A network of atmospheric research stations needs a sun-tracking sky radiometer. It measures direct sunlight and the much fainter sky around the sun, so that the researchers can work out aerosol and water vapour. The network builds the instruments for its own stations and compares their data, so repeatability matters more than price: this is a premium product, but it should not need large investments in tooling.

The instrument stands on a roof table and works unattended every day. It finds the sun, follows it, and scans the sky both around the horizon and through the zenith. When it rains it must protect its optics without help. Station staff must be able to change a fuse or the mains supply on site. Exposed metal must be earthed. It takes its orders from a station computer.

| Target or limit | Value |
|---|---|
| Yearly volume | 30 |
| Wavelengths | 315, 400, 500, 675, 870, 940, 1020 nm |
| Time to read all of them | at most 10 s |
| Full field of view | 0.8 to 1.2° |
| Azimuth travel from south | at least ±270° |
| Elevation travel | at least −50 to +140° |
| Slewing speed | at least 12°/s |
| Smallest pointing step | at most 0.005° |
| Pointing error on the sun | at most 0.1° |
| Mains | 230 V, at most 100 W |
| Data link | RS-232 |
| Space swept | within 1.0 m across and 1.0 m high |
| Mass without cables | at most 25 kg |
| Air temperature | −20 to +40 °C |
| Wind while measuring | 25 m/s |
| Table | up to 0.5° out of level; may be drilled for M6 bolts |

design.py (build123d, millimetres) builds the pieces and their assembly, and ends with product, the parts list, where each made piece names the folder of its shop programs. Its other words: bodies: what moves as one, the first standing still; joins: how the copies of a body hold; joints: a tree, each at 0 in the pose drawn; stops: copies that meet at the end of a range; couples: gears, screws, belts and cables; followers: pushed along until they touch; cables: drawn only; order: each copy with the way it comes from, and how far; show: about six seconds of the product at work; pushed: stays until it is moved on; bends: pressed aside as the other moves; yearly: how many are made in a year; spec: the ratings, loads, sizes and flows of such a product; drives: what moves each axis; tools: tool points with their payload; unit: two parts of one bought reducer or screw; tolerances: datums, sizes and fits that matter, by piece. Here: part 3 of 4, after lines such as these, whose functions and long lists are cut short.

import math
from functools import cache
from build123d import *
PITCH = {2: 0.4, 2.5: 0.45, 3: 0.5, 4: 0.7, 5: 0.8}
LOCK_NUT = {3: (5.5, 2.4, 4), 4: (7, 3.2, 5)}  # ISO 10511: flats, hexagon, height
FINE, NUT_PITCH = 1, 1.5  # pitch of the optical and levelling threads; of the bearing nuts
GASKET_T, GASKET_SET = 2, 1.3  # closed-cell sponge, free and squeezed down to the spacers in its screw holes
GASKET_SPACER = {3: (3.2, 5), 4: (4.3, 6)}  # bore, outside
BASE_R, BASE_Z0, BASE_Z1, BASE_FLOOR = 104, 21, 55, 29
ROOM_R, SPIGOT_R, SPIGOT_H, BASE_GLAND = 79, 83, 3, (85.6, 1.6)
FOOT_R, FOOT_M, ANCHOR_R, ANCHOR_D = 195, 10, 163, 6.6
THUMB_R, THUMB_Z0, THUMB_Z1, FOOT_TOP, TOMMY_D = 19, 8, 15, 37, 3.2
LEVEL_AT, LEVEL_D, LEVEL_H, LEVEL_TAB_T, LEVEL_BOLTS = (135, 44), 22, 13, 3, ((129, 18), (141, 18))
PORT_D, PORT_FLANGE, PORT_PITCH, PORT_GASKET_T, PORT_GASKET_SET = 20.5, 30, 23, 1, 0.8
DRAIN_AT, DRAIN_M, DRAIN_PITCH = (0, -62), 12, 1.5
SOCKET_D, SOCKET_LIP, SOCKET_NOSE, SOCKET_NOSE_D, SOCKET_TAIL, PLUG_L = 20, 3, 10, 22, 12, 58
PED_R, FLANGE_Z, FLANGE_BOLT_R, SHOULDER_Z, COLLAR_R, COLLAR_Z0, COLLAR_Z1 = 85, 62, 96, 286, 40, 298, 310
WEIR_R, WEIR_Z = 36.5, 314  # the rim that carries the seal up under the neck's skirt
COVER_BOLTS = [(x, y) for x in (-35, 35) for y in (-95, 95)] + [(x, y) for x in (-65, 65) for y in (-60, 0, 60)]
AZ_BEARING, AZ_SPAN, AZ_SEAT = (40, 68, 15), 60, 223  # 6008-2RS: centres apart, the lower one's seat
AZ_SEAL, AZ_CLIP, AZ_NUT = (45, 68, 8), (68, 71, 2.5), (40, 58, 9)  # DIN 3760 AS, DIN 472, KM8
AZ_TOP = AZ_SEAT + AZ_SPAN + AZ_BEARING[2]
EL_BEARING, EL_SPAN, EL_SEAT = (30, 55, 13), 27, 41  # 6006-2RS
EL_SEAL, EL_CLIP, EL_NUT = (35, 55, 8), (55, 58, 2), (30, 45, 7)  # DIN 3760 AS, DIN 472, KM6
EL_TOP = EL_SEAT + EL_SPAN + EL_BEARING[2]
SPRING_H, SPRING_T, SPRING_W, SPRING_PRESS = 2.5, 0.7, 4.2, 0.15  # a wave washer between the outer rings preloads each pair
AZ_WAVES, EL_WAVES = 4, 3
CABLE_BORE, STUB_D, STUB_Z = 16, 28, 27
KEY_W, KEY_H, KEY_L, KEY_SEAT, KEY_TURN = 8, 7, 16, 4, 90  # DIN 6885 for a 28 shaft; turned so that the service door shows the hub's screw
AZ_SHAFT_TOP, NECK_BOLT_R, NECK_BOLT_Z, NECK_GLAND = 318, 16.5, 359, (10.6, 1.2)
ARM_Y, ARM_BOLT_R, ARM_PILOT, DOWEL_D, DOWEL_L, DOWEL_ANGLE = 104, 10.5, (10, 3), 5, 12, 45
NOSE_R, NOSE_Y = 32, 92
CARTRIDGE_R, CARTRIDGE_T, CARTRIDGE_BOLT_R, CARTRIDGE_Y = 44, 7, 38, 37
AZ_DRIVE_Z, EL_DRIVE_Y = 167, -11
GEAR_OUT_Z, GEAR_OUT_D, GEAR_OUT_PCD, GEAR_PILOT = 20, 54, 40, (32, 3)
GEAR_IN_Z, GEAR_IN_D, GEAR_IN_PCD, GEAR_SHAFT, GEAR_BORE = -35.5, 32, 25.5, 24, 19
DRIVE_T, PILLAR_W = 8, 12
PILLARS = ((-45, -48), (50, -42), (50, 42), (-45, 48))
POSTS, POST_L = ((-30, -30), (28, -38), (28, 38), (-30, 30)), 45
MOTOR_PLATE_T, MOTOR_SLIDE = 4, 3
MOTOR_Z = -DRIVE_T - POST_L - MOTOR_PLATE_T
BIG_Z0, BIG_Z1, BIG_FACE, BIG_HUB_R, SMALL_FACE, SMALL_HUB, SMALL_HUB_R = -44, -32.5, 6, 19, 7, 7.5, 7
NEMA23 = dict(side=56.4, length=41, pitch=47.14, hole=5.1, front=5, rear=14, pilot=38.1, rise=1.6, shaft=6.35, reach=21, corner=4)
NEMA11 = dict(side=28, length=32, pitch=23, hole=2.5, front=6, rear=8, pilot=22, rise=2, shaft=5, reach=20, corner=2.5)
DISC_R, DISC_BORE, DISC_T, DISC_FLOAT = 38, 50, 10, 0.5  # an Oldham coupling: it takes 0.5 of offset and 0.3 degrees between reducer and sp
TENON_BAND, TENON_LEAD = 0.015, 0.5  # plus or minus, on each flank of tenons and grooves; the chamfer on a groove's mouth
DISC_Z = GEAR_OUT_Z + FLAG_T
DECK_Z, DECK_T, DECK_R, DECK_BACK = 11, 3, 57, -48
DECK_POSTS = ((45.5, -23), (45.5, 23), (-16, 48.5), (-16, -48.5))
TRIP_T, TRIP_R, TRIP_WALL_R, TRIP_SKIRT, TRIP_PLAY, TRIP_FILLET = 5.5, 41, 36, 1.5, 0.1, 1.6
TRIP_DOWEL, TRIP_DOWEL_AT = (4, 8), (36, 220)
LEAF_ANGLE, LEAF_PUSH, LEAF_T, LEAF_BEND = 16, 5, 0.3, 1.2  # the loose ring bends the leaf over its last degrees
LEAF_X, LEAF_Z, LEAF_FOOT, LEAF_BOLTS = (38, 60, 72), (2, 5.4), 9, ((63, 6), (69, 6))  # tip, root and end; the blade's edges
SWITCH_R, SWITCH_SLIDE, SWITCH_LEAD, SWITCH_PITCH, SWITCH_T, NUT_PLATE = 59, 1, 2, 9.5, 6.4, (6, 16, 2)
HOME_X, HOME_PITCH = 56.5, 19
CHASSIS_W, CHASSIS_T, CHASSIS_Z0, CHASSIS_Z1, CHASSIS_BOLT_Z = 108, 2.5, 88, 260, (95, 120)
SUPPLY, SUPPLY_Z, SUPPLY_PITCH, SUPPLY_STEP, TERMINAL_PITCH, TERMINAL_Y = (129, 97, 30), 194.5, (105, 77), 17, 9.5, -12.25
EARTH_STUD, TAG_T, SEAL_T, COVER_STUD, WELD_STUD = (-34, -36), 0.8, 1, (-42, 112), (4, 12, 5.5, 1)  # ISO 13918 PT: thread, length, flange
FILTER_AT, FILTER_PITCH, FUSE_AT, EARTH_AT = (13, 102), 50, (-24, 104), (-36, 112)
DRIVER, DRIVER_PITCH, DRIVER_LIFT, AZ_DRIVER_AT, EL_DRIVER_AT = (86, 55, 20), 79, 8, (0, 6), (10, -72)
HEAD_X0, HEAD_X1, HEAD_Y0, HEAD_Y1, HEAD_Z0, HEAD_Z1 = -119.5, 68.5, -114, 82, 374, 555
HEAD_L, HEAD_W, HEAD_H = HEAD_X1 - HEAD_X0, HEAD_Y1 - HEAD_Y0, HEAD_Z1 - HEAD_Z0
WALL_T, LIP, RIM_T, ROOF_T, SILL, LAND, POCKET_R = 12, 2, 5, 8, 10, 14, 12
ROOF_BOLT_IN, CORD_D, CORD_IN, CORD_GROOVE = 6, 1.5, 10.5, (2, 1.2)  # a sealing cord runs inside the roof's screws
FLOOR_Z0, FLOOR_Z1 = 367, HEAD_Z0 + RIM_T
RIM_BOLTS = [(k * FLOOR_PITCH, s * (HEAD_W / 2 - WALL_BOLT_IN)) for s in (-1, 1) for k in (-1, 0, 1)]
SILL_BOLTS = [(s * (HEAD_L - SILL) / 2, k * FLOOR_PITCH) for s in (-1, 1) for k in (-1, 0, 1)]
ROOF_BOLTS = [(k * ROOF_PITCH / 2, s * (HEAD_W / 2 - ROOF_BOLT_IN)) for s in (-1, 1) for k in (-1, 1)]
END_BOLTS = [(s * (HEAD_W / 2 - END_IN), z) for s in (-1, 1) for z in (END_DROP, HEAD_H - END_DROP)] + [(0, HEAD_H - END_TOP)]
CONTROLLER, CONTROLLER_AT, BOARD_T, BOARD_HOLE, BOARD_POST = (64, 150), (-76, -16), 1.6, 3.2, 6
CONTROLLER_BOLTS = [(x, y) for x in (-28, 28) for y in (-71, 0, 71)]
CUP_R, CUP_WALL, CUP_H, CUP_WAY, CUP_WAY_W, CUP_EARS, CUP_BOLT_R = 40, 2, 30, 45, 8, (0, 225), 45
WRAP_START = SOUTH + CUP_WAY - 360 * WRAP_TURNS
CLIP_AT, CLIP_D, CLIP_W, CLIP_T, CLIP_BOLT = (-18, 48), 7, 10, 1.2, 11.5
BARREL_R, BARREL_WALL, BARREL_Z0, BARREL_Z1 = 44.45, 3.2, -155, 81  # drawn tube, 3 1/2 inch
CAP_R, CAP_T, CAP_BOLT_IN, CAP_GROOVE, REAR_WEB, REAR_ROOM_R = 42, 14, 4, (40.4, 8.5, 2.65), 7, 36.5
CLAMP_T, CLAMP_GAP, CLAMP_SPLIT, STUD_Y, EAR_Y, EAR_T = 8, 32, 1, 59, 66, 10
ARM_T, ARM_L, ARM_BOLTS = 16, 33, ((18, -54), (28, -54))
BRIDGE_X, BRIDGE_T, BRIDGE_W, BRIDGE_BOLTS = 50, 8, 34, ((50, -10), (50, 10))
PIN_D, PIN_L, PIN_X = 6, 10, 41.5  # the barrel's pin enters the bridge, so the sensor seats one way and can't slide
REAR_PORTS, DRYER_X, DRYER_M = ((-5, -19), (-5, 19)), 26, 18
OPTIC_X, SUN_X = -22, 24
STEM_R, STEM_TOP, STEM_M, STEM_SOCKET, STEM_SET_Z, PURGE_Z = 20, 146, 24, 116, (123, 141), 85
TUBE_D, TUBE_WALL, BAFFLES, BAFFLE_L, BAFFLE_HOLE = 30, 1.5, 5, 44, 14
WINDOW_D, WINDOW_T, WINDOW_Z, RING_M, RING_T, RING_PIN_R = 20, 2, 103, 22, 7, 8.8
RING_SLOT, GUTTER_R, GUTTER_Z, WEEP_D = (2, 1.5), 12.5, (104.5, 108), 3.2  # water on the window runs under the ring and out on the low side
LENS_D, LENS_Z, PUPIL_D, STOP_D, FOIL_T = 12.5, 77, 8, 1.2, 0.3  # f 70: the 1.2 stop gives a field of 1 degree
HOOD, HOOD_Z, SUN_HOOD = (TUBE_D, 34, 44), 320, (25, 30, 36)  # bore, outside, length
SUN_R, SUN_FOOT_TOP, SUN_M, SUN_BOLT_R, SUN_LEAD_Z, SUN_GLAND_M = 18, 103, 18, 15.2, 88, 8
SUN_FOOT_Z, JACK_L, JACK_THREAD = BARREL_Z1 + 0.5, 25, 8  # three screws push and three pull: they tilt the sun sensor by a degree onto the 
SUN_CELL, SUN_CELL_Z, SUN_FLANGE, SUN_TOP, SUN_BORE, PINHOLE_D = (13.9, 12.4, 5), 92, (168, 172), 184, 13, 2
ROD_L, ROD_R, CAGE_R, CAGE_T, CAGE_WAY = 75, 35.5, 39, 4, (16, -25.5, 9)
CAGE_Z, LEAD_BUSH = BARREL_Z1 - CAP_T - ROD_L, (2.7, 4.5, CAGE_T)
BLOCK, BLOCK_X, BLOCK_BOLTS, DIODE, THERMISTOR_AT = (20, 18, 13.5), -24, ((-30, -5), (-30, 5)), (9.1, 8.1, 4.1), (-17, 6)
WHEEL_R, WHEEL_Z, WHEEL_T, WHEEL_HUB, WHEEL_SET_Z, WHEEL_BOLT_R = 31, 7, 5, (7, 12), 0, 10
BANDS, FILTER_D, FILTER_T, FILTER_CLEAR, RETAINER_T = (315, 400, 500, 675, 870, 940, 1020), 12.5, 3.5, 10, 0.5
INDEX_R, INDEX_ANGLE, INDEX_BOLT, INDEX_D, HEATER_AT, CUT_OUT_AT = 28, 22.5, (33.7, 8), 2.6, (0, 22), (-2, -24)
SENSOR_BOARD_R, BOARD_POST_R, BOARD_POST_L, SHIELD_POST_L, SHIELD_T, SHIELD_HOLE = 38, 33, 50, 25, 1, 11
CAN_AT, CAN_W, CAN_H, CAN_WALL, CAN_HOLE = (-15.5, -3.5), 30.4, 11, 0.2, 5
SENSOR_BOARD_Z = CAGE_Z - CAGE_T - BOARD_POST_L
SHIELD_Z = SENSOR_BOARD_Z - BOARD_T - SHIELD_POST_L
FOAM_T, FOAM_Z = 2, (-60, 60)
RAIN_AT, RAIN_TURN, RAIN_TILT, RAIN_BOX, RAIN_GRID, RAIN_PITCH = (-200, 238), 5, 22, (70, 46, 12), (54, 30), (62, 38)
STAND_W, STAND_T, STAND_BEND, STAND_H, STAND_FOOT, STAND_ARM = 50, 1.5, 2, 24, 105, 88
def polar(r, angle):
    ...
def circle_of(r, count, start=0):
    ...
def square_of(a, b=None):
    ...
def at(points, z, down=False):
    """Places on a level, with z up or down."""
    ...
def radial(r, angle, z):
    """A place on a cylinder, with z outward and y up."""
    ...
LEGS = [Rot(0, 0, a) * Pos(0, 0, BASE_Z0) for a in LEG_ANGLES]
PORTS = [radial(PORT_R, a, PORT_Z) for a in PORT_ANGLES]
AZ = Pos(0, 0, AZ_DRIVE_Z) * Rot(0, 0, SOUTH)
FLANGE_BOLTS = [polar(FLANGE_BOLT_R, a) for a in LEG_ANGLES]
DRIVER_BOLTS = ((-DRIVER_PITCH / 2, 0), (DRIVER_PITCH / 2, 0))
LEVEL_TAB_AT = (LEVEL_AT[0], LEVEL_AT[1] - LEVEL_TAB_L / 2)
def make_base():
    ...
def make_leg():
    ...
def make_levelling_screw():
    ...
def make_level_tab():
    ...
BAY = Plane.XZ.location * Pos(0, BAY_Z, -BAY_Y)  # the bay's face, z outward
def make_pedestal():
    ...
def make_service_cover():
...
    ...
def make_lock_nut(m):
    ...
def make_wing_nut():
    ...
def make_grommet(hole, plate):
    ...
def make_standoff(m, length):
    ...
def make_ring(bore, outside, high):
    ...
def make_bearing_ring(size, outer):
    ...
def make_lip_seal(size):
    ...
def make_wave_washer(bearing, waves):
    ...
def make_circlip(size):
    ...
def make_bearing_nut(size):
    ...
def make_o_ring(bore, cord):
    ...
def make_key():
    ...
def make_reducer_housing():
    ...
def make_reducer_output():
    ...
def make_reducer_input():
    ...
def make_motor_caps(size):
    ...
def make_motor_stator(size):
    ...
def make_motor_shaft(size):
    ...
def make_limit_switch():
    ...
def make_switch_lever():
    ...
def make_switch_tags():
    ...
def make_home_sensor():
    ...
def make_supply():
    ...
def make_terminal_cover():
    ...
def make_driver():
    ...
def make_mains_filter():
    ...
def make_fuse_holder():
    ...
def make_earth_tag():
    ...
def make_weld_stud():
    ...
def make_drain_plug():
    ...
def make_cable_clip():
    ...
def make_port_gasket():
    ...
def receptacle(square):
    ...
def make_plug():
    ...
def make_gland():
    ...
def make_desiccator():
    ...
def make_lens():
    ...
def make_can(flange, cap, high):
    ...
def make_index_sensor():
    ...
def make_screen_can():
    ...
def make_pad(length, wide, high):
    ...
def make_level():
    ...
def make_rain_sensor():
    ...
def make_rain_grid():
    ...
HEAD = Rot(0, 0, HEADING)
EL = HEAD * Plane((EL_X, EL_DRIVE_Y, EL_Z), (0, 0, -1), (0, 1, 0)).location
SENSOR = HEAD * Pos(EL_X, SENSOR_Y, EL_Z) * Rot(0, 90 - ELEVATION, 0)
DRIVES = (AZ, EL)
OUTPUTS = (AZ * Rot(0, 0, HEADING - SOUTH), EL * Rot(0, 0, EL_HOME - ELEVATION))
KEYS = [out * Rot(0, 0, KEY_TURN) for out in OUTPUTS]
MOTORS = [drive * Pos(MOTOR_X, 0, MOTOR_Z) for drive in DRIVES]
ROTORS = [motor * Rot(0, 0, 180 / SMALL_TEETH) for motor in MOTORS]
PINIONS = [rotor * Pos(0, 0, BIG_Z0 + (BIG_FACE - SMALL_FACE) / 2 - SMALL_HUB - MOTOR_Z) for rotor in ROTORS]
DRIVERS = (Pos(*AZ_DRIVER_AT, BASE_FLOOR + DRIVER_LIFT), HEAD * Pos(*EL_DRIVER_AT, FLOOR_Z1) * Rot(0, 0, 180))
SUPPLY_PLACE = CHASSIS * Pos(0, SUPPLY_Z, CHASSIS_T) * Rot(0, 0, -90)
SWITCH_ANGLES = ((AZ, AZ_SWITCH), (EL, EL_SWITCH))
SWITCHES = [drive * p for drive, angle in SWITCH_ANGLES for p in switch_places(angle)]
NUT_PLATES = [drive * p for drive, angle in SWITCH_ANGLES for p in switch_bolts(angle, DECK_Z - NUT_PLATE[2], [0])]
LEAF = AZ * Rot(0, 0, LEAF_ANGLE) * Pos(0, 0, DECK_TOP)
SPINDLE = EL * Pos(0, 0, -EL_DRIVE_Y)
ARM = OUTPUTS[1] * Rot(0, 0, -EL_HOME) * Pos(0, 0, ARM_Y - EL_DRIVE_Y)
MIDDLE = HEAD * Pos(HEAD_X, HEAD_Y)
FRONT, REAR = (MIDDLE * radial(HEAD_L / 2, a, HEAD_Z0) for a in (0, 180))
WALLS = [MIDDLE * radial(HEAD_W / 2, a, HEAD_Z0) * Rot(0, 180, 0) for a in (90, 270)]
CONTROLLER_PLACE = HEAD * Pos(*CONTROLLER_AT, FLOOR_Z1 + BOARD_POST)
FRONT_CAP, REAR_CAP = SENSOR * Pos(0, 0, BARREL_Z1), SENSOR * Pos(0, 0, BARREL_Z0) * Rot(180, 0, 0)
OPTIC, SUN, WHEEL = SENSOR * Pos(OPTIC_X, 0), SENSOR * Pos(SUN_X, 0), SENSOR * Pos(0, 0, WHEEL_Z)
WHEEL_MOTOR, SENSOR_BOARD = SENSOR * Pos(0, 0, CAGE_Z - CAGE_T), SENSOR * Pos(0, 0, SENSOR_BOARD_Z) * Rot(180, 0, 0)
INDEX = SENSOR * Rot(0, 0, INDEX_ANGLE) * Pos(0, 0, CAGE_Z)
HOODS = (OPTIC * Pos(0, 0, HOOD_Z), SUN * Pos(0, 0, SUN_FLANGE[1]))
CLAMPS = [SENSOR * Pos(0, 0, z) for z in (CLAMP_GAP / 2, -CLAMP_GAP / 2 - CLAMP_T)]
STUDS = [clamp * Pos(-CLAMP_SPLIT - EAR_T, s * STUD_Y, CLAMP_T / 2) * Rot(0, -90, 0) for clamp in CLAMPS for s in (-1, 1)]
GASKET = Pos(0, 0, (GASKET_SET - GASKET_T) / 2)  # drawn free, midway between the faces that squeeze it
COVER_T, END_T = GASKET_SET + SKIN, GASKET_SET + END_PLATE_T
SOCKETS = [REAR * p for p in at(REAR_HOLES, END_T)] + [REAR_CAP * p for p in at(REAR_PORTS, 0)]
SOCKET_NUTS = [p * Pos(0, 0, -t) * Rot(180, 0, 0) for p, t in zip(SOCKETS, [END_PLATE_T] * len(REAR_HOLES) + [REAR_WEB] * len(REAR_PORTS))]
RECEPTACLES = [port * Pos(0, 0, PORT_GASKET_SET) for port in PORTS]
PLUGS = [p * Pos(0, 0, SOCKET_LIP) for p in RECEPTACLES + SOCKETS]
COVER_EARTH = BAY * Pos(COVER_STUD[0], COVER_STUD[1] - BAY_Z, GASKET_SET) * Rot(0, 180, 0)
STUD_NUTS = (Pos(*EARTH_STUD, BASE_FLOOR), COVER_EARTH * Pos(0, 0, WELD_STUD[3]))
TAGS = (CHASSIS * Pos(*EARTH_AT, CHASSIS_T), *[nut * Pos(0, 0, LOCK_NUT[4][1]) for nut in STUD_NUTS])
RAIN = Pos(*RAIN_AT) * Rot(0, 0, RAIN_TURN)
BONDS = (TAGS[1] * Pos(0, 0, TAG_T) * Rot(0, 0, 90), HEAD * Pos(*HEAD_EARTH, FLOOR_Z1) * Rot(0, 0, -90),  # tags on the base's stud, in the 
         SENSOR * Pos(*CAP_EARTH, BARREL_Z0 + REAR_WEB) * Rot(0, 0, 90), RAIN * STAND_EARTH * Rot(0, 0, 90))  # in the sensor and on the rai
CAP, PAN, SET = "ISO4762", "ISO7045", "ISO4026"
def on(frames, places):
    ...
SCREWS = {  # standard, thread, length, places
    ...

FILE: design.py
    "Motor screw": (CAP, 4, 16, on(DRIVES, at(MOTOR_BOLTS, MOTOR_Z - NEMA23["front"], True))),
    "Pinion set screw": (SET, 3, 4, on(PINIONS, [PINION_SET * Pos(0, 0, NEMA23["shaft"] / 2 - 0.5 + 4 - SMALL_HUB_R)])),
    "Deck screw": (CAP, 5, 25, on(DRIVES, at(DECK_POSTS, DECK_TOP))),
    "Switch screw": (PAN, 2, 12, [drive * p for drive, angle in SWITCH_ANGLES for p in switch_bolts(angle, DECK_TOP + SWITCH_T)]),
    "Home sensor screw": (PAN, 2.5, 6, on(DRIVES, at(HOME_BOLTS, DECK_TOP + 3))),
    "Leaf screw": (PAN, 2.5, 4, on(LEAF, at(LEAF_BOLTS, LEAF_T))),
    "Flange screw": (CAP, 3, 8, on(OUTPUTS, at(OUTPUT_BOLTS, DISC_Z))),
    "Hub screw": (CAP, 5, 25, on(KEYS, [HUB_BOLT])),
    "Pillar stud": ("ROD", 5, 20, on(EL, at(PILLARS, EL_PILLAR_L - EL_PILLAR_STUD, True))),  # locked in the wall
    "Pedestal screw": (CAP, 5, 16, at(FLANGE_BOLTS, FLANGE_Z)),
    "Chassis screw": (PAN, 4, 12, on(CHASSIS, at(CHASSIS_BOLTS, CHASSIS_T))),
    "Supply screw": (PAN, 3, 4, on(CHASSIS, at(SUPPLY_BOLTS, 0, True))),  # the supply lets no screw in deeper than 2
    "Mains part screw": (PAN, 3, 10, on(CHASSIS, at(FILTER_BOLTS, CHASSIS_T + 1) + at([FUSE_AT], CHASSIS_T + 3))),
    "Earth screw": (PAN, 4, 10, on(CHASSIS, at([EARTH_AT], CHASSIS_T + TAG_T)) + on(BONDS[1::2], [Pos(0, 0, TAG_T)])),
    "Cap earth screw": (PAN, 4, 5, on(BONDS[2], [Pos(0, 0, TAG_T)])),
    "Cover screw": (PAN, 4, 10, on(BAY, at(COVER_BOLTS, COVER_T))),
    "Neck screw": (CAP, 5, 50, on(HEAD, at(NECK_BOLTS, NECK_BOLT_Z))),
    "Head screw": (CAP, 5, 16, on(HEAD, at(HEAD_BOLTS, FLOOR_Z1 - 5.5))),
    "Cup screw": (CAP, 3, 8, on(HEAD, at(CUP_BOLTS, FLOOR_Z1 + CUP_WALL))),
    "Clip screw": (PAN, 4, 10, [HEAD * CLIP * Pos(CLIP_BOLT, 0, 2 * CLIP_T + 0.2)]),
    "Wall screw": (PAN, 4, 12, on(MIDDLE, at(RIM_BOLTS, HEAD_Z0, True))),
    "Sill screw": (PAN, 4, 12, on(MIDDLE, at(SILL_BOLTS, HEAD_Z0, True))),
    "Roof screw": (PAN, 4, 16, on(MIDDLE, at(ROOF_BOLTS, HEAD_Z1))),
    "End plate screw": (PAN, 3, 10, on((FRONT, REAR), at(END_BOLTS, END_T))),
    "Controller screw": (CAP, 3, 6, on(CONTROLLER_PLACE, at(CONTROLLER_BOLTS, BOARD_T))),
    "Cartridge screw": (CAP, 4, 14, on(SPINDLE, at(CARTRIDGE_BOLTS, WALL_Y - CARTRIDGE_T, True))),
    "Arm screw": (CAP, 4, 20, on(ARM, at(circle_of(ARM_BOLT_R, 4), ARM_T - 4.5))),
    "Saddle screw": (CAP, 4, 16, on(CLAMPS[0], at(ARM_BOLTS + BRIDGE_BOLTS, CLAMP_T)) + on(CLAMPS[1], at(ARM_BOLTS + BRIDGE_BOLTS, 0, True))),
    "Clamp stud": ("ROD", 4, 28, on(STUDS, [Pos(0, 0, 8)])),  # locked in the saddles
    "Barrel screw": (PAN, 2.5, 8, on((FRONT_CAP, REAR_CAP), [radial(BARREL_R, a, -CAP_BOLT_IN) for a in CAP_ANGLES])),
    "Cage screw": (CAP, 3, 10, on(WHEEL_MOTOR, at(RODS, 0, True))),
    "Wheel motor screw": (CAP, 2.5, 6, on(WHEEL_MOTOR, at(WHEEL_MOTOR_BOLTS, CAGE_T))),  # the motor's threads are 2.5 deep
    "Block screw": (CAP, 2.5, 10, on(WHEEL_MOTOR, at(BLOCK_BOLTS, 0, True))),
    "Index screw": (PAN, 3, 6, [INDEX * Pos(*INDEX_BOLT, 2)]),
    "Retainer screw": (PAN, 2, 5, on(WHEEL, at(WHEEL_BOLTS, WHEEL_T + RETAINER_T))),
    "Wheel set screw": (SET, 3, 5, [WHEEL * WHEEL_SET]),
    "Shield screw": (PAN, 3, 6, on(SENSOR, at(BOARD_POSTS, SHIELD_Z - SHIELD_T, True))),
    "Collimator set screw": (SET, 3, 5, on(OPTIC, STEM_SETS)),
    "Purge screw": (PAN, 2.5, 6, [OPTIC * PURGE]),
    "Hood screw": (PAN, 3, 10, [HOODS[0] * hood_bolt(HOOD), HOODS[1] * hood_bolt(SUN_HOOD)]),
    "Sun foot screw": (CAP, 2.5, 30, on(SUN, at(SUN_BOLTS, SUN_FOOT_TOP))),
    "Sun jack screw": (CAP, 2.5, JACK_L, on(SUN, at(SUN_JACKS, BARREL_Z1 + JACK_L))),
    "Rain sensor screw": (PAN, 2.5, 16, on(RAIN * STAND_TOP, at(RAIN_BOLTS, RAIN_BOX[2]))),
}

STANDOFFS = {  # thread, length, places
    "Motor post": (4, POST_L, on(DRIVES, at(POSTS, -DRIVE_T, True))),
    "Controller post": (3, BOARD_POST, on(CONTROLLER_PLACE, at(CONTROLLER_BOLTS, -BOARD_POST))),
    "Cage rod": (3, ROD_L, on(FRONT_CAP, at(RODS, -CAP_T, True))),
    "Board post": (3, BOARD_POST_L, on(WHEEL_MOTOR, at(BOARD_POSTS, 0, True))),
    "Shield post": (3, SHIELD_POST_L, on(SENSOR, at(BOARD_POSTS, SENSOR_BOARD_Z - BOARD_T, True))),
}


def each(places, piece):
    return [place * piece for place in places]


def screws(name):
    return each(SCREWS[name][3], make_screw(*SCREWS[name][:3]))


def standoffs(name):
    return each(STANDOFFS[name][2], make_standoff(*STANDOFFS[name][:2]))


def heights(frame, *levels):
    return [frame * Pos(0, 0, z) for z in levels]


if __name__ == "__main__":
    band_filter = make_ring(0, FILTER_D, FILTER_T)
    filters = on(WHEEL, at(FILTERS, WHEEL_T - FILTER_T))
    earth_nuts = on(CHASSIS, at([EARTH_AT], 0, True)) + on((BONDS[0], TAGS[2]), [Pos(0, 0, TAG_T)]) + on(BONDS[3], at([(0, 0)], -STAND_T, True))
    cords = on(MIDDLE, [Pos(-HEAD_L / 2, y, HEAD_Z1 - ROOF_T + CORD_GROOVE[1] / 2) * Rot(0, 90, 0) for _, y in CORDS])
    assembly = Compound(children=[
        Pos() * make_base(),  # Base-1
        *each(LEGS, make_leg()),  # Leg
        *each(on(LEGS, [Pos(FOOT_R, 0, -BASE_Z0)]), make_levelling_screw()),  # Levelling screw
        *each(on(LEGS, [Pos(FOOT_R, 0, -5)]), make_nut(FOOT_M, 16, 5)),  # Levelling nut
        LEGS[0] * Pos(*LEVEL_TAB_AT, -LEVEL_TAB_T) * make_level_tab(),  # Level tab-1
        LEGS[0] * Pos(*LEVEL_AT) * make_level(),  # Bubble level-1
        *each(on(PORTS, [Pos(0, 0, (PORT_GASKET_SET - PORT_GASKET_T) / 2)]), make_port_gasket()),  # Receptacle gasket
        RECEPTACLES[0] * receptacle(True),  # Mains receptacle-1
        RECEPTACLES[1] * receptacle(True),  # Data receptacle-1
        RECEPTACLES[2] * receptacle(True),  # Rain receptacle-1
        *each(SOCKETS[0::3], receptacle(False)),  # Supply receptacle
        *each(SOCKETS[1::3], receptacle(False)),  # Link receptacle
        SOCKETS[2] * receptacle(False),  # Sun receptacle-1
        *each(SOCKET_NUTS, make_nut(SOCKET_D, 25, 3)),  # Receptacle nut
        PLUGS[0] * make_plug(),  # Mains plug-1
        PLUGS[1] * make_plug(),  # Data plug-1
        PLUGS[2] * make_plug(),  # Rain plug-1
        *each(PLUGS[3::3], make_plug()),  # Supply plug
        *each(PLUGS[4::3], make_plug()),  # Link plug
        PLUGS[5] * make_plug(),  # Sun plug-1
        Pos(*DRAIN_AT, BASE_Z0) * make_drain_plug(),  # Drain plug-1
        Pos(0, 0, BASE_Z1 - BASE_GLAND[1] / 2) * make_o_ring(2 * SPIGOT_R, 2),  # Base O-ring-1
        Pos() * make_pedestal(),  # Pedestal-1
        BAY * GASKET * make_service_gasket(),  # Service gasket-1
        BAY * Pos(0, 0, GASKET_SET) * make_service_cover(),  # Service cover-1
        *each(on(BAY, at(COVER_BOLTS, 0)), make_ring(*GASKET_SPACER[4], GASKET_SET)),  # Cover spacer
        COVER_EARTH * make_weld_stud(),  # Cover stud-1
        *each(on(AZ, at(PILLARS, BASE_FLOOR - AZ_DRIVE_Z)), make_azimuth_pillar()),  # Azimuth pillar
        CHASSIS * make_chassis(),  # Chassis-1
        SUPPLY_PLACE * make_supply(),  # Power supply-1
        SUPPLY_PLACE * make_terminal_cover(),  # Terminal cover-1
        CHASSIS * Pos(*FILTER_AT, CHASSIS_T) * make_mains_filter(),  # Mains filter-1
        CHASSIS * Pos(*FUSE_AT, CHASSIS_T) * make_fuse_holder(),  # Fuse holder-1
        CHASSIS * Pos(*FUSE_AT, CHASSIS_T + 10) * Pos(0, 10) * Rot(90, 0, 0) * make_ring(0, 5, 20),  # Fuse-1
        *each(TAGS + BONDS, make_earth_tag()),  # Earth tag
        *each(earth_nuts, make_lock_nut(4)),  # Earth nut
        *each(STUD_NUTS, make_nut(4, *LOCK_NUT[4][:2])),  # Stud nut
        *each(on(CHASSIS, at([*FILTER_BOLTS, FUSE_AT], 0, True)), make_lock_nut(3)),  # Mains part nut
        Pos(*EARTH_STUD, BASE_Z0 - SEAL_T) * make_ring(4.5, 7, SEAL_T),  # Stud seal-1
        *each(on(AZ, at(PILLARS, BASE_Z0 - SEAL_T - AZ_DRIVE_Z)), make_ring(5.7, 10, SEAL_T)),  # Floor seal
        *each(on(DRIVERS[0], at(DRIVER_BOLTS, -DRIVER_LIFT)), make_ring(3.2, 6, DRIVER_LIFT)),  # Driver spacer
        *each(DRIVERS, make_driver()),  # Stepper driver
        *each(DRIVES, make_drive_plate()),  # Drive plate
        *each(DRIVES, make_reducer_housing()),  # Reducer housing
        *each(OUTPUTS, make_reducer_output()),  # Reducer output
        *each(DRIVES, make_reducer_input()),  # Reducer input
        *each(DRIVES, make_reducer_gear()),  # Reducer gear
        *each(on(DRIVES, [Pos(0, 0, MOTOR_Z)]), make_motor_plate()),  # Motor plate
        *each(MOTORS, make_motor_caps(NEMA23)),  # Motor caps
        *each(MOTORS, make_motor_stator(NEMA23)),  # Motor stator
        *each(ROTORS, make_motor_shaft(NEMA23)),  # Motor shaft
        *each(on(DRIVES, at(MOTOR_BOLTS, MOTOR_Z + MOTOR_PLATE_T)), make_lock_nut(4)),  # Motor nut
        *each(PINIONS, make_motor_pinion()),  # Motor pinion
        Pos(0, 0, AZ_DRIVE_Z + MOTOR_Z) * Rot(0, 0, WRAP_START) * make_cable_liner(),  # Cable liner-1
        HEAD * Pos(0, 0, FLOOR_Z1) * make_harness_cup(),  # Harness cup-1
        HEAD * CLIP * make_cable_clip(),  # Harness clip-1
        *each(on(DRIVES, at(DECK_POSTS, 0)), make_ring(5.3, 10, DECK_Z)),  # Deck spacer
        AZ * Pos(0, 0, DECK_Z) * make_azimuth_deck(),  # Azimuth deck-1
        EL * Pos(0, 0, DECK_Z) * make_elevation_deck(),  # Elevation deck-1
        *each(SWITCHES, make_limit_switch()),  # Limit switch
        *each(SWITCHES, make_switch_lever()),  # Switch lever
        *each(SWITCHES, make_switch_tags()),  # Switch terminals
        *each(NUT_PLATES, make_switch_nut_plate()),  # Switch nut plate
        *each(on(DRIVES, [Pos(HOME_X, 0, DECK_TOP)]), make_home_sensor()),  # Home sensor
        *each([AZ * Pos(0, 0, DECK_TOP), OUTPUTS[1] * Pos(0, 0, GEAR_OUT_Z - TRIP_T)], make_trip_ring()),  # Trip ring
        LEAF * make_return_leaf(),  # Return leaf-1
        OUTPUTS[1] * Pos(*polar(*TRIP_DOWEL_AT), DISC_Z - TRIP_DOWEL[1]) * make_ring(0, *TRIP_DOWEL),  # Ring dowel-1
        *each(OUTPUTS, make_coupling_flange()),  # Coupling flange
        *each(on(OUTPUTS, [Pos(0, 0, DISC_Z)]), make_coupling_disc()),  # Coupling disc
        *each(KEYS, make_coupling_hub()),  # Coupling hub
        *each(on(KEYS, [radial(STUB_D / 2 - KEY_SEAT, 0, STUB_Z)]), make_key()),  # Key
        KEYS[0] * Pos(0, 0, -AZ_DRIVE_Z) * make_azimuth_shaft(),  # Azimuth shaft-1
        *each(heights(HEAD, AZ_SEAT, AZ_SEAT + AZ_SPAN), make_bearing_ring(AZ_BEARING, False)),  # Azimuth inner ring
        *each(heights(Pos(), AZ_SEAT, AZ_SEAT + AZ_SPAN), make_bearing_ring(AZ_BEARING, True)),  # Azimuth outer ring
        Pos(0, 0, AZ_SEAT + AZ_BEARING[2]) * make_azimuth_spacer(),  # Azimuth spacer-1
        Pos(0, 0, AZ_SEAT + AZ_BEARING[2]) * make_azimuth_sleeve(),  # Azimuth sleeve-1
        Pos(0, 0, AZ_SEAT + AZ_SPAN - SPRING_H) * make_wave_washer(AZ_BEARING, AZ_WAVES),  # Azimuth wave washer-1
        Pos(0, 0, AZ_TOP) * make_circlip(AZ_CLIP),  # Azimuth circlip-1
        Pos(0, 0, WEIR_Z) * make_lip_seal(AZ_SEAL),  # Azimuth seal-1
        HEAD * Pos(0, 0, AZ_SEAT) * make_bearing_nut(AZ_NUT),  # Azimuth locknut-1
        Pos(0, 0, AZ_SHAFT_TOP - NECK_GLAND[1] / 2) * make_o_ring(18, 1.5),  # Neck O-ring-1
        HEAD * make_neck(),  # Neck-1
        HEAD * make_head_floor(),  # Head floor-1
        WALLS[0] * make_bearing_wall(),  # Bearing wall-1
        WALLS[1] * make_plain_wall(),  # Plain wall-1
        MIDDLE * Pos(0, 0, HEAD_Z1 - ROOF_T) * make_head_roof(),  # Head roof-1
        *each(cords, make_ring(0, CORD_D, HEAD_L)),  # Roof cord
        *each(on(MIDDLE, at([SILL_BOLTS[1], SILL_BOLTS[4]], FLOOR_Z1)), make_sill()),  # Sill
        *each(on((FRONT, REAR), [GASKET]), make_head_gasket()),  # Head gasket
        *each(on((FRONT, REAR), at(END_BOLTS, 0)), make_ring(*GASKET_SPACER[3], GASKET_SET)),  # End plate spacer
        FRONT * Pos(0, 0, GASKET_SET) * make_front_plate(),  # Front plate-1
        REAR * Pos(0, 0, GASKET_SET) * make_rear_plate(),  # Rear plate-1
        CONTROLLER_PLACE * make_controller_board(),  # Controller board-1
        SPINDLE * make_cartridge(),  # Cartridge-1
        SPINDLE * Pos(0, 0, NOSE_GROOVE[1] + NOSE_GROOVE[2] / 2) * make_o_ring(60, 2),  # Cartridge O-ring-1
        *each(heights(SPINDLE, EL_SEAT, EL_SEAT + EL_SPAN), make_bearing_ring(EL_BEARING, False)),  # Elevation inner ring
        *each(heights(SPINDLE, EL_SEAT, EL_SEAT + EL_SPAN), make_bearing_ring(EL_BEARING, True)),  # Elevation outer ring
        SPINDLE * Pos(0, 0, EL_SEAT + EL_BEARING[2]) * make_elevation_spacer(),  # Elevation spacer-1
        SPINDLE * Pos(0, 0, EL_SEAT + EL_BEARING[2]) * make_elevation_sleeve(),  # Elevation sleeve-1
        SPINDLE * Pos(0, 0, EL_SEAT + EL_SPAN - SPRING_H) * make_wave_washer(EL_BEARING, EL_WAVES),  # Elevation wave washer-1
        SPINDLE * Pos(0, 0, EL_TOP) * make_circlip(EL_CLIP),  # Elevation circlip-1
        SPINDLE * Pos(0, 0, NOSE_Y) * make_lip_seal(EL_SEAL),  # Elevation seal-1
        SPINDLE * Pos(0, 0, EL_SEAT) * make_bearing_nut(EL_NUT),  # Elevation locknut-1
        KEYS[1] * Pos(0, 0, -EL_DRIVE_Y) * make_elevation_shaft(),  # Elevation shaft-1
        *each(on(EL, at(PILLARS, 0)), make_elevation_pillar()),  # Elevation pillar
        ARM * make_cradle_arm(),  # Cradle arm-1
        ARM * Pos(*polar(ARM_BOLT_R, DOWEL_ANGLE), -DOWEL_L / 2) * make_ring(0, DOWEL_D, DOWEL_L),  # Arm dowel-1
        *each(CLAMPS, make_saddle()),  # Saddle
        *each(CLAMPS, make_clamp_cap()),  # Clamp cap
        *each(STUDS, make_wing_nut()),  # Clamp nut
        SENSOR * Pos(BRIDGE_X, 0) * make_bridge(),  # Bridge-1
        SENSOR * make_barrel(),  # Barrel-1
        SENSOR * radial(PIN_X, 0, 0) * make_ring(0, PIN_D, PIN_L),  # Barrel pin-1
        SENSOR * Pos(0, 0, FOAM_Z[0]) * make_ring(2 * (BARREL_BORE - FOAM_T), 2 * BARREL_BORE, FOAM_Z[1] - FOAM_Z[0]),  # Insulation-1
        FRONT_CAP * make_front_cap(),  # Front cap-1
        REAR_CAP * make_rear_cap(),  # Rear cap-1
        *each(on((FRONT_CAP, REAR_CAP), [Pos(0, 0, -CAP_GROOVE[1] - CAP_GROOVE[2] / 2)]), make_o_ring(80, 2)),  # Cap O-ring
        REAR_CAP * Pos(DRYER_X, 0) * make_desiccator(),  # Desiccator-1
        SENSOR * Pos(0, 0, CAGE_Z) * make_cage_plate(),  # Cage plate-1
        SENSOR * Pos(*CAGE_WAY[:2], CAGE_Z) * make_grommet(CAGE_WAY[2], CAGE_T),  # Grommet-1
        *each(on(SENSOR, at(SHIELD_WAYS, SHIELD_Z)), make_grommet(SHIELD_HOLE, SHIELD_T)),  # Shield grommet
        *each(on(WHEEL_MOTOR, at(LEAD_WAYS, 0)), make_ring(*LEAD_BUSH)),  # Lead bush
        WHEEL_MOTOR * make_motor_caps(NEMA11),  # Wheel motor caps-1
        WHEEL_MOTOR * make_motor_stator(NEMA11),  # Wheel motor stator-1
        WHEEL_MOTOR * make_motor_shaft(NEMA11),  # Wheel motor shaft-1
        WHEEL * make_filter_wheel(),  # Filter wheel-1
        filters[0] * band_filter,  # Filter 315 nm-1
        filters[1] * band_filter,  # Filter 400 nm-1
        filters[2] * band_filter,  # Filter 500 nm-1
        filters[3] * band_filter,  # Filter 675 nm-1
        filters[4] * band_filter,  # Filter 870 nm-1
        filters[5] * band_filter,  # Filter 940 nm-1
        filters[6] * band_filter,  # Filter 1020 nm-1
        WHEEL * Pos(0, 0, WHEEL_T) * make_filter_retainer(),  # Filter retainer-1
        SENSOR * Pos(0, 0, CAGE_Z) * make_detector_block(),  # Detector block-1
        OPTIC * Pos(0, 0, CAGE_Z + BLOCK[2] - FOIL_T) * make_field_stop(),  # Field stop-1
        OPTIC * Pos(0, 0, CAGE_Z + BLOCK[2] - 3 - DIODE[2]) * make_can(*DIODE),  # Photodiode-1
        SENSOR * Pos(*THERMISTOR_AT, CAGE_Z + 2) * make_ring(0, 2.1, 6),  # Thermistor-1
        SENSOR * Pos(*HEATER_AT, CAGE_Z) * make_pad(20, 12, 1.5),  # Heater-1
        SENSOR * Pos(*CUT_OUT_AT, CAGE_Z) * make_pad(16, 8, 4),  # Heater cut-out-1
        INDEX * make_index_sensor(),  # Index sensor-1
        SENSOR_BOARD * make_sensor_board(),  # Sensor board-1
        SENSOR_BOARD * Pos(*CAN_AT) * make_screen_can(),  # Screen can-1
        SENSOR * Pos(0, 0, SHIELD_Z) * make_shield(),  # Shield-1
        OPTIC * make_collimator_foot(),  # Collimator foot-1
        OPTIC * Pos(0, 0, BARREL_Z1 - 0.6) * make_o_ring(STEM_M, 1.5),  # Foot O-ring-1
        OPTIC * Pos(0, 0, LENS_Z) * make_lens(),  # Lens-1
        OPTIC * Pos(0, 0, WINDOW_Z - 0.6) * make_o_ring(15, 1.5),  # Window O-ring-1
        *each([OPTIC * Pos(0, 0, WINDOW_Z), SUN * Pos(0, 0, SUN_TOP - WINDOW_T)], make_ring(0, WINDOW_D, WINDOW_T)),  # Window
        OPTIC * Pos(0, 0, WINDOW_Z + WINDOW_T) * make_window_ring(),  # Window ring-1
        OPTIC * Pos(0, 0, STEM_SOCKET) * make_collimator_tube(),  # Collimator tube-1
        *each([OPTIC * Pos(0, 0, STEM_SOCKET + k * BAFFLE_L) for k in range(BAFFLES)], make_baffle()),  # Baffle
        HOODS[0] * make_collimator_hood(),  # Collimator hood-1
        SUN * make_sun_foot(),  # Sun foot-1
        SUN * Pos(0, 0, SUN_CELL_Z) * make_can(*SUN_CELL),  # Sun cell-1
        SUN * SUN_GLAND * make_gland(),  # Sun gland-1
        SUN * make_sun_tube(),  # Sun tube-1
        SUN * Pos(0, 0, SUN_FOOT_TOP - 0.6) * make_o_ring(SUN_M, 1.5),  # Sun O-ring-1
        SUN * Pos(0, 0, PINHOLE_Z) * make_pinhole(),  # Pinhole-1
        HOODS[1] * make_sun_hood(),  # Sun hood-1
        RAIN * make_rain_stand(),  # Rain stand-1
        RAIN * STAND_TOP * make_rain_sensor(),  # Rain sensor-1
        RAIN * STAND_TOP * Pos(0, 0, RAIN_BOX[2]) * make_rain_grid(),  # Rain grid-1
        *standoffs("Motor post"),  # Motor post
        *standoffs("Controller post"),  # Controller post
        *standoffs("Cage rod"),  # Cage rod
        *standoffs("Board post"),  # Board post
        *standoffs("Shield post"),  # Shield post
        *screws("Leg screw"),  # Leg screw
        *screws("Level screw"),  # Level screw
        *screws("Receptacle screw"),  # Receptacle screw
        *screws("Base driver screw"),  # Base driver screw
        *screws("Driver screw"),  # Driver screw
        *screws("Pillar screw"),  # Pillar screw
        *screws("Earth stud"),  # Earth stud
        *screws("Drive screw"),  # Drive screw
        *screws("Reducer screw"),  # Reducer screw
        *screws("Gear screw"),  # Gear screw
        *screws("Motor plate screw"),  # Motor plate screw
        *screws("Motor screw"),  # Motor screw
        *screws("Pinion set screw"),  # Pinion set screw
        *screws("Deck screw"),  # Deck screw
        *screws("Switch screw"),  # Switch screw
        *screws("Home sensor screw"),  # Home sensor screw
        *screws("Leaf screw"),  # Leaf screw
        *screws("Flange screw"),  # Flange screw
        *screws("Hub screw"),  # Hub screw
        *screws("Pillar stud"),  # Pillar stud
        *screws("Pedestal screw"),  # Pedestal screw
        *screws("Chassis screw"),  # Chassis screw
        *screws("Supply screw"),  # Supply screw
        *screws("Mains part screw"),  # Mains part screw
        *screws("Earth screw"),  # Earth screw
        *screws("Cap earth screw"),  # Cap earth screw
        *screws("Cover screw"),  # Cover screw
        *screws("Neck screw"),  # Neck screw
        *screws("Head screw"),  # Head screw
        *screws("Cup screw"),  # Cup screw
        *screws("Clip screw"),  # Clip screw
        *screws("Wall screw"),  # Wall screw
        *screws("Sill screw"),  # Sill screw
        *screws("Roof screw"),  # Roof screw
        *screws("End plate screw"),  # End plate screw
        *screws("Controller screw"),  # Controller screw
        *screws("Cartridge screw"),  # Cartridge screw
        *screws("Arm screw"),  # Arm screw
        *screws("Saddle screw"),  # Saddle screw
        *screws("Clamp stud"),  # Clamp stud
        *screws("Barrel screw"),  # Barrel screw
        *screws("Cage screw"),  # Cage screw
        *screws("Wheel motor screw"),  # Wheel motor screw
        *screws("Block screw"),  # Block screw
        *screws("Index screw"),  # Index screw
        *screws("Retainer screw"),  # Retainer screw
        *screws("Wheel set screw"),  # Wheel set screw
        *screws("Shield screw"),  # Shield screw
        *screws("Collimator set screw"),  # Collimator set screw
        *screws("Purge screw"),  # Purge screw
        *screws("Hood screw"),  # Hood screw
        *screws("Sun foot screw"),  # Sun foot screw
        *screws("Sun jack screw"),  # Sun jack screw
        *screws("Rain sensor screw"),  # Rain sensor screw
    ])


# ================================================================ product
def point(place, *xyz):
    return [round(v, 3) for v in (place * Pos(*xyz)).position]


def way(place, *xyz):
    return [round(v, 5) for v in (place * Pos(*(xyz or (0, 0, 1)))).position - place.position]


def made(name, material, finish, **more):
    return {name: {"folder": name.lower().replace(" ", "_"), "material": material, "finish": finish, **more}}


def bought(name, what, material, finish, grams, **more):
    return {name: {"bought": what, "material": material, "finish": finish, "grams": grams, **more}}


def thread(male, d, pitch, z0, z1, place=Pos()):
    return {"male": male, "d": d, "pitch": pitch, "from": point(place, 0, 0, z0), "to": point(place, 0, 0, z1)}


def tapped(places, m, depth):
    return [thread(False, m, PITCH[m], 0, -depth, p) for p in places]


def flanks(wide, z, turn=0):
    """Both flanks of a tenon or groove of the coupling, on both sides of the bore."""
    return [{"at": point(Rot(0, 0, turn), s * wide / 2, end * (DISC_R + DISC_BORE / 2) / 2, z), "place": TENON_BAND} for s in (-1, 1) for end in (-1, 1)]


def copies(name, *numbers):
    """The numbered copies of a piece; of a screw or standoff, all of them if no number is given."""
    return [f"{name}-{n}" for n in numbers or range(1, len({**SCREWS, **STANDOFFS}[name][-1]) + 1)]


def share(axis, *names):
    """What the first (0) or second (1) of two like groups has of these pieces."""
    counts = {"Motor nut": 4, "Deck spacer": 4, "Switch nut plate": 2, **dict.fromkeys(SWITCH_PARTS, 2),
              **{name: len(row[-1]) // 2 for name, row in {**SCREWS, **STANDOFFS}.items()}}
    return [f"{name}-{axis * counts.get(name, 1) + k + 1}" for name in names for k in range(counts.get(name, 1))]


def all_of(*names):
    return [copy for name in names for copy in (copies(name) if name in SCREWS or name in STANDOFFS else [f"{name}-1"])]


def put(names, place=None, *xyz, travel=40):
    step = {"put": [names] if isinstance(names, str) else names}
    return {**step, "from": way(place, *xyz), "travel": travel} if place is not None else step


def fasten(names):
    """Screws or standoffs go in along their own axes, those of one direction in one step."""
    steps = {}
    for copy in all_of(names) if isinstance(names, str) else names:
        name, _, number = copy.rpartition("-")
        *_, length, places = {**SCREWS, **STANDOFFS}[name]
        direction = way(places[int(number) - 1])
        steps.setdefault(tuple(direction), {"put": [], "from": direction, "travel": length + 6 if name in SCREWS else 10})["put"].append(copy)
    return list(steps.values())


def group(name, *steps):
    return {"group": name, "steps": list(steps)}


def cable(d, finish, *runs):
    """Each run is a body, a frame, and corners in that frame; the cable rounds every corner as widely as it can."""
    corners = [(body, Vector(point(frame, *p))) for body, frame, *row in runs for p in row]
    legs = [q - p for (_, p), (_, q) in zip(corners, corners[1:])]
    room = [leg.length * (1 if k in (0, len(legs) - 1) else 0.5) for k, leg in enumerate(legs)]
    marks = [(*corners[0], legs[0])]
    for (body, p), before, after, reach in zip(corners[1:], legs, legs[1:], map(min, room, room[1:])):
        marks += [(body, p - before.normalized() * reach, before), (body, p + after.normalized() * reach, after)]
    marks = [m for m, following in zip(marks, [*marks[1:], (*corners[-1], None)]) if (m[1] - following[1]).length > 1.5] + [(*corners[-1], legs[-1])]
    return {"d": d, "finish": finish, "through": [[body, [round(v, 2) for v in p], [round(v, 3) for v in w.normalized()]] for body, p, w in marks]}


ALLOY, SHEET, STAINLESS, FOIL = "aluminium 6061-T6", "aluminium 5052-H32", "stainless steel 303", "stainless steel 304"
SPONGE = "foam"  # closed-cell EPDM
WHITE, SATIN, BLACK, BRIGHT, WORLD = "#ecece8 paint", "aluminium", "#161618 anodised", "stainless steel", Pos()
REDUCER = "strain wave reducer, hollow unit 17, 100 to 1, 24 N m, bore 19"
MOTOR = "NEMA stepper motor 23, 56 x 41, D shaft 6.35, 0.55 N m, 2 A"
SMALL_MOTOR = "NEMA stepper motor 11, 28 x 32, D shaft 5, 0.06 N m, 0.67 A"
POWER_SUPPLY = "enclosed power supply 24 V 108 W, 4.5 A, 129 x 97 x 30"
SWITCH = "subminiature microswitch with lever, roller, 20 x 10, gold contacts, 0.1 A, solder"
NOSE_THREAD = thread(True, SOCKET_NOSE_D, FINE, SOCKET_LIP + SOCKET_NOSE, SOCKET_LIP)
PLUG_THREAD = thread(False, SOCKET_NOSE_D, FINE, 0.5, SOCKET_NOSE)
BASE_LEADS = {"Mains": "3 pins, 250 V 15 A", "Data": "5 pins", "Rain": "4 pins"}
HEAD_LEADS = {"Supply": "2 pins", "Link": "6 pins", "Sun": "7 pins"}
FILTER_COLOURS = ("#3a2a5a", "#7040c0", "#20b090", "#c02020", "#702018", "#501818", "#302020")
DOWNWARD = (0, 0, -1)

PIECES = {
    **made("Base", ALLOY, WHITE), **made("Leg", ALLOY, SATIN), **made("Level tab", SHEET, SATIN),
    **made("Levelling screw", STAINLESS, BRIGHT, threads=[thread(True, FOOT_M, FINE, FOOT_TOP, THUMB_Z1 + 1)]),
    **made("Pedestal", "aluminium A356", WHITE), **made("Service cover", SHEET, WHITE), **made("Service gasket", SPONGE, "#d4d4d0 rubber"),
    **made("Azimuth pillar", ALLOY, SATIN), **made("Chassis", SHEET, SATIN),
    **made("Drive plate", ALLOY, SATIN), **made("Motor plate", SHEET, SATIN), **made("Cable liner", "PVC", "grey plastic"),
    **made("Azimuth deck", FOIL, BRIGHT), **made("Elevation deck", FOIL, BRIGHT), **made("Switch nut plate", FOIL, BRIGHT),
    **made("Trip ring", ALLOY, SATIN), **made("Return leaf", "stainless spring steel 301", BRIGHT, flexible=True),
    **made("Reducer gear", "brass C360", "brass"), **made("Motor pinion", STAINLESS, BRIGHT),
    **made("Coupling flange", ALLOY, SATIN), **made("Coupling disc", "acetal (POM)", "black plastic"), **made("Coupling hub", ALLOY, SATIN),
    **made("Harness cup", "PA12", "white plastic"),
    **made("Azimuth shaft", STAINLESS, BRIGHT), **made("Azimuth spacer", ALLOY, SATIN), **made("Azimuth sleeve", ALLOY, SATIN), **made("Neck", ALLOY, SATIN),
    **made("Head floor", ALLOY, WHITE), **made("Bearing wall", ALLOY, WHITE), **made("Plain wall", ALLOY, WHITE), **made("Head roof", ALLOY, WHITE),
    **made("Sill", ALLOY, SATIN), **made("Head gasket", SPONGE, "#d4d4d0 rubber"), **made("Front plate", SHEET, WHITE), **made("Rear plate", SHEET, WHITE),
    **made("Controller board", "FR4", "green plastic"), **made("Sensor board", "FR4", "green plastic"),

    **made("Cartridge", ALLOY, SATIN), **made("Elevation spacer", ALLOY, SATIN), **made("Elevation sleeve", ALLOY, SATIN),
    **made("Elevation shaft", STAINLESS, BRIGHT), **made("Elevation pillar", ALLOY, SATIN),
    **made("Cradle arm", ALLOY, SATIN), **made("Saddle", ALLOY, SATIN, threads=tapped(STUD_HOLES, 4, 9.2)), **made("Clamp cap", ALLOY, SATIN),
    **made("Bridge", ALLOY, SATIN),
    **made("Barrel", ALLOY, SATIN), **made("Rear cap", ALLOY, SATIN),
    **made("Front cap", ALLOY, SATIN, threads=[thread(False, STEM_M, FINE, 0, -CAP_T, Pos(OPTIC_X, 0))]),
    **made("Cage plate", ALLOY, BLACK), **made("Filter wheel", ALLOY, BLACK), **made("Filter retainer", FOIL, "blackened steel"),
    **made("Detector block", ALLOY, BLACK), **made("Field stop", FOIL, "blackened steel"), **made("Shield", SHEET, SATIN),
    **made("Collimator foot", ALLOY, BLACK,
           threads=[thread(True, STEM_M, FINE, STEM_Z0, BARREL_Z1 - 2), thread(False, RING_M, FINE, STEM_SOCKET, GUTTER_Z[1])]),
    **made("Window ring", "acetal (POM)", "black plastic", threads=[thread(True, RING_M, FINE, 0, RING_T)]),
    **made("Collimator tube", ALLOY, SATIN), **made("Baffle", ALLOY, BLACK), **made("Collimator hood", ALLOY, BLACK), **made("Sun hood", ALLOY, BLACK),
    **made("Sun foot", ALLOY, SATIN, threads=[thread(False, SUN_M, FINE, SUN_FOOT_TOP, SUN_THREAD_Z)]),
    **made("Sun tube", ALLOY, SATIN, threads=[thread(True, SUN_M, FINE, SUN_THREAD_Z, SUN_FOOT_TOP - 2)]),
    **made("Pinhole", FOIL, "blackened steel"), **made("Rain stand", FOIL, BRIGHT),

    **{name: {"bought": f"{standard} M{m}x{length}", "material": FOIL, "finish": BRIGHT} for name, (standard, m, length, _) in SCREWS.items()},
    **{name: {"bought": f"hexagon standoff M{m} x {length}, male and female", "finish": "nickel",
              "material": FOIL if name == "Cage rod" else "brass",  # stainless rods keep the heater's warmth in the cage
              "grams": round(0.021 * m * m * length, 1),
              "threads": [thread(True, m, PITCH[m], -6, 0), thread(False, m, PITCH[m], length, length - min(length - 1, 2.5 * m))]}
       for name, (m, length, _) in STANDOFFS.items()},
    **{name: {"bought": what, "material": FOIL, "finish": BRIGHT}
       for name, what in (("Levelling nut", "ISO4035 M10x1"), ("Motor nut", "ISO10511 M4"), ("Earth nut", "ISO10511 M4"), ("Mains part nut", "ISO10511 M3"),
                          ("Stud nut", "ISO4032 M4"), ("Clamp nut", "DIN315 M4"), ("Arm dowel", f"ISO2338 {DOWEL_D}x{DOWEL_L}"),
                          ("Ring dowel", "ISO2338 {}x{}".format(*TRIP_DOWEL)), ("Barrel pin", f"ISO2338 {PIN_D}x{PIN_L}"))},
    **{name: {"bought": f"ORING {size}", "material": "rubber NBR", "finish": "black rubber"}
       for name, size in (("Base O-ring", "166x2"), ("Cartridge O-ring", "60x2"), ("Cap O-ring", "80x2"), ("Foot O-ring", "24x1.5"),
                          ("Window O-ring", "15x1.5"), ("Sun O-ring", "18x1.5"), ("Neck O-ring", "18x1.5"))},
    **bought("Bubble level", "bull's-eye bubble level 22 x 13 in a metal case", "aluminium", SATIN, 9),
    # Each kind of lead has an insert of its own, so that no plug enters another's receptacle.
    **{f"{kind} receptacle": {"bought": f"sealed circular receptacle, shell 20, {'square flange' if kind in BASE_LEADS else 'jam nut'}, {insert}",
                              "material": "pbt", "finish": "black plastic", "grams": 22 if kind in BASE_LEADS else 20,
                              "threads": [NOSE_THREAD] + [thread(True, SOCKET_D, FINE, -SOCKET_TAIL, 0)] * (kind in HEAD_LEADS)}
       for kind, insert in {**BASE_LEADS, **HEAD_LEADS}.items()},
    **{f"{kind} plug": {"bought": f"sealed circular cable plug with cord grip, shell 20, {insert}", "material": "pbt", "finish": "black plastic", "grams": 38,
                        "threads": [PLUG_THREAD]} for kind, insert in {**BASE_LEADS, **HEAD_LEADS}.items()},
    **bought("Receptacle nut", "panel nut M20 x 1", "brass", "nickel", 5, threads=[thread(False, SOCKET_D, FINE, 0, 3)]),
    **bought("Receptacle gasket", "flange gasket for a shell 20 receptacle, 30 x 30 x 1", "rubber EPDM", "black rubber", 0.6),
    **bought("Drain plug", "breather drain plug M12 x 1.5, IP66", "pa6", "black plastic", 3,
             threads=[thread(True, DRAIN_M, DRAIN_PITCH, BASE_FLOOR - BASE_Z0, 0)]),
    **bought("Cover stud", "weld stud M4 x 12, ISO 13918 PT, aluminium", SHEET, SATIN, 0.5, threads=[thread(True, 4, PITCH[4], WELD_STUD[3], WELD_STUD[1])]),
    **bought("Cover spacer", "stainless spacer washer M4, 4.3 x 6 x 1.3", FOIL, BRIGHT, 0.14),
    **bought("End plate spacer", "stainless spacer washer M3, 3.2 x 5 x 1.3", FOIL, BRIGHT, 0.12),
    **bought("Driver spacer", f"aluminium round spacer M3 x {DRIVER_LIFT}, plain, outside 6", "aluminium", SATIN, 0.4),
    **bought("Deck spacer", f"aluminium round spacer M5 x {DECK_Z}, plain, outside 10", "aluminium", SATIN, 1.7),
    **bought("Harness clip", f"nylon P-clip {CLIP_D} mm, {CLIP_W} wide, M4, black", "pa6", "black plastic", 0.7, flexible=True),
    **bought("Power supply", POWER_SUPPLY, "aluminium", SATIN, 340, threads=tapped(at(square_of(*SUPPLY_PITCH), 0, True), 3, 2)),
    **bought("Terminal cover", POWER_SUPPLY, "pc", "clear", 2),
    **bought("Mains filter", "mains filter with surge varistor 250 V 3 A", "steel", "nickel", 45),
    **bought("Fuse holder", "chassis fuse holder 5 x 20, 250 V", "pbt", "black plastic", 5),
    **bought("Fuse", "fuse 5 x 20, T 2 A 250 V", "ceramic", "white plastic", 1),
    **bought("Earth tag", "ring terminal M4", "copper", "tin", 1),
    **bought("Stepper driver", "two-phase stepper driver 24 V 2.2 A, CW and CCW pulse and enable inputs", "aluminium", "black paint", 110),
    **bought("Reducer housing", REDUCER, "alloy steel", "grey steel", 680),
    **bought("Reducer output", REDUCER, "bearing steel", "bright steel", 200, threads=tapped(at(OUTPUT_BOLTS, GEAR_OUT_Z), 3, 6)),
    **bought("Reducer input", REDUCER, "alloy steel", "bright steel", 120, threads=tapped(at(INPUT_BOLTS, GEAR_IN_Z, True), 3, 4.5)),
    **bought("Motor caps", MOTOR, "die-cast aluminium", SATIN, 106), **bought("Motor stator", MOTOR, "laminated steel", "black paint", 338),
    **bought("Motor shaft", MOTOR, STAINLESS, "ground steel", 6),
    **bought("Wheel motor caps", SMALL_MOTOR, "die-cast aluminium", SATIN, 19, threads=tapped(at(WHEEL_MOTOR_BOLTS, 0), 2.5, 2.5)),
    **bought("Wheel motor stator", SMALL_MOTOR, "laminated steel", "black paint", 87), **bought("Wheel motor shaft", SMALL_MOTOR, STAINLESS, "ground steel", 4),
    **bought("Limit switch", SWITCH, "pbt", "black plastic", 1.3), **bought("Switch lever", SWITCH, "stainless steel 301", BRIGHT, 0.25),
    **bought("Switch terminals", SWITCH, "brass", "silver-plated", 0.28),
    **bought("Home sensor", "slotted photo-interrupter, 5 mm slot, 5 V", "pbt", "black plastic", 3),
    **bought("Key", f"parallel key DIN 6885 AB {KEY_W} x {KEY_H} x {KEY_L}", "steel C45", "bright steel", 6.6),
    **bought("Azimuth inner ring", "ball bearing 6008-2RS, 40 x 68 x 15", "bearing steel", "bright steel", 70),
    **bought("Azimuth outer ring", "ball bearing 6008-2RS, 40 x 68 x 15", "bearing steel", "bright steel", 125),
    **bought("Elevation inner ring", "ball bearing 6006-2RS, 30 x 55 x 13", "bearing steel", "bright steel", 42),
    **bought("Elevation outer ring", "ball bearing 6006-2RS, 30 x 55 x 13", "bearing steel", "bright steel", 76),
    **bought("Azimuth wave washer", "wave spring washer for bearing 6008, 67.6 x 59.2 x 0.7, 4 waves, 3.9 free, 200 N", "spring steel", "bright steel", 4.6, flexible=True),
    **bought("Elevation wave washer", "wave spring washer for bearing 6006, 54.6 x 46.2 x 0.7, 170 N", "spring steel", "bright steel", 3.7, flexible=True),
    **bought("Azimuth circlip", "internal circlip DIN 472 68 x 2.5", "spring steel", "blackened steel", 18, flexible=True),
    **bought("Elevation circlip", "internal circlip DIN 472 55 x 2", "spring steel", "blackened steel", 9, flexible=True),
    **bought("Azimuth seal", "rotary shaft seal 45 x 68 x 8, type AS, nbr", "rubber NBR", "black rubber", 32),
    **bought("Elevation seal", "rotary shaft seal 35 x 55 x 8, type AS, fkm", "rubber FKM", "black rubber", 24),  # it stands in the sun
    **bought("Azimuth locknut", "self-locking bearing nut KM8, M40 x 1.5", "steel", "bright steel", 85,
             threads=[thread(False, AZ_NUT[0], NUT_PITCH, 0, -AZ_NUT[2])]),
    **bought("Elevation locknut", "self-locking bearing nut KM6, M30 x 1.5", "steel", "bright steel", 43,
             threads=[thread(False, EL_NUT[0], NUT_PITCH, 0, -EL_NUT[2])]),
    **bought("Roof cord", f"O-ring cord {CORD_D:g}, cut to {HEAD_L:g}, 50 Shore A", "rubber EPDM", "black rubber", 0.4),
    **bought("Floor seal", "bonded seal M5, 5.7 x 10 x 1, nitrile", FOIL, BRIGHT, 0.4),
    **bought("Stud seal", "bonded seal M4, 4.5 x 7 x 1, nitrile", FOIL, BRIGHT, 0.2),
    **bought("Insulation", "foam insulating sleeve 82.5 x 2 x 120", "foam", "grey foam", 3),
    **bought("Desiccator", "screw-in silica gel desiccator M18 x 1 with indicator and seal", "aluminium", SATIN, 24,
             threads=[thread(True, DRYER_M, FINE, -7, 0)]),
    **{f"Filter {band} nm": {"bought": f"interference filter {band} nm, 12.5 x 3.5, edge-sealed", "material": "glass",
                             "finish": colour + " plastic", "grams": 1.1} for band, colour in zip(BANDS, FILTER_COLOURS)},
    **bought("Photodiode", "UV-enhanced silicon photodiode, TO-5 can", "steel", "gold", 1),
    **bought("Grommet", "open grommet for a 9 hole in 4 plate, bore 6", "rubber NBR", "black rubber", 0.5),
    **bought("Shield grommet", "open grommet for an 11 hole in 1 plate, bore 8", "rubber NBR", "black rubber", 0.4),
    **bought("Lead bush", "nylon insulating bush 2.7 x 4.5 x 4", "nylon", "white plastic", 0.1),
    **bought("Thermistor", "NTC thermistor 10k, 2 mm probe", "epoxy", "black plastic", 0.1),
    **bought("Heater", "foil heater 24 V 5 W, 20 x 12", "silicone", "orange plastic", 1),
    **bought("Heater cut-out", "thermal cut-out 60 C, normally closed", "steel", "nickel", 2),
    **bought("Index sensor", "slotted photo-interrupter with mounting foot, 8 mm slot, logic output, 5 V", "pbt", "black plastic", 2),
    **bought("Screen can", "board shielding can 30 x 30 x 11, tinned steel", "steel", "tin", 3.5),
    **bought("Lens", "fused silica lens, plano-convex 12.5, f 70", "glass", "clear", 0.7),
    **bought("Window", "quartz window 20 x 2", "glass", "clear", 1.4),
    **bought("Sun cell", "quadrant silicon photodiode, common anode, TO-8 can", "steel", "gold", 2),
    **bought("Sun gland", "brass cable gland M8 x 1", "brass", "nickel", 6, threads=[thread(True, SUN_GLAND_M, FINE, -5, 0)]),
    **bought("Rain sensor", "heated rain detector 24 V 2 W", "abs", "black plastic", 50),
    **bought("Rain grid", "heated rain detector 24 V 2 W", "FR4", "gold", 6),
}

SWITCH_PARTS, LIMITS = ("Limit switch", "Switch lever", "Switch terminals"), ("east limit", "west limit", "low limit", "high limit")
STILL = ("Drive plate", "Reducer housing", "Reducer screw", "Motor post", "Motor plate", "Motor plate screw", "Motor caps", "Motor stator", "Motor screw",
         "Motor nut", "Deck spacer", "Deck screw", "Limit switch", "Switch terminals", "Switch screw", "Switch nut plate", "Home sensor", "Home sensor screw",
         "Drive screw", "Stepper driver")
TURNING = ("Reducer output", "Coupling flange", "Flange screw", "Coupling disc", "Coupling hub", "Hub screw", "Key")
LEADS = [f"{kind} {{}}-1" for kind in (*BASE_LEADS, *HEAD_LEADS)] + ["Supply {}-2", "Link {}-2"]
RECEPTACLE_COPIES, PLUG_COPIES = ([lead.format(part) for lead in LEADS] for part in ("receptacle", "plug"))
FILTER_COPIES = [f"Filter {band} nm-1" for band in BANDS]
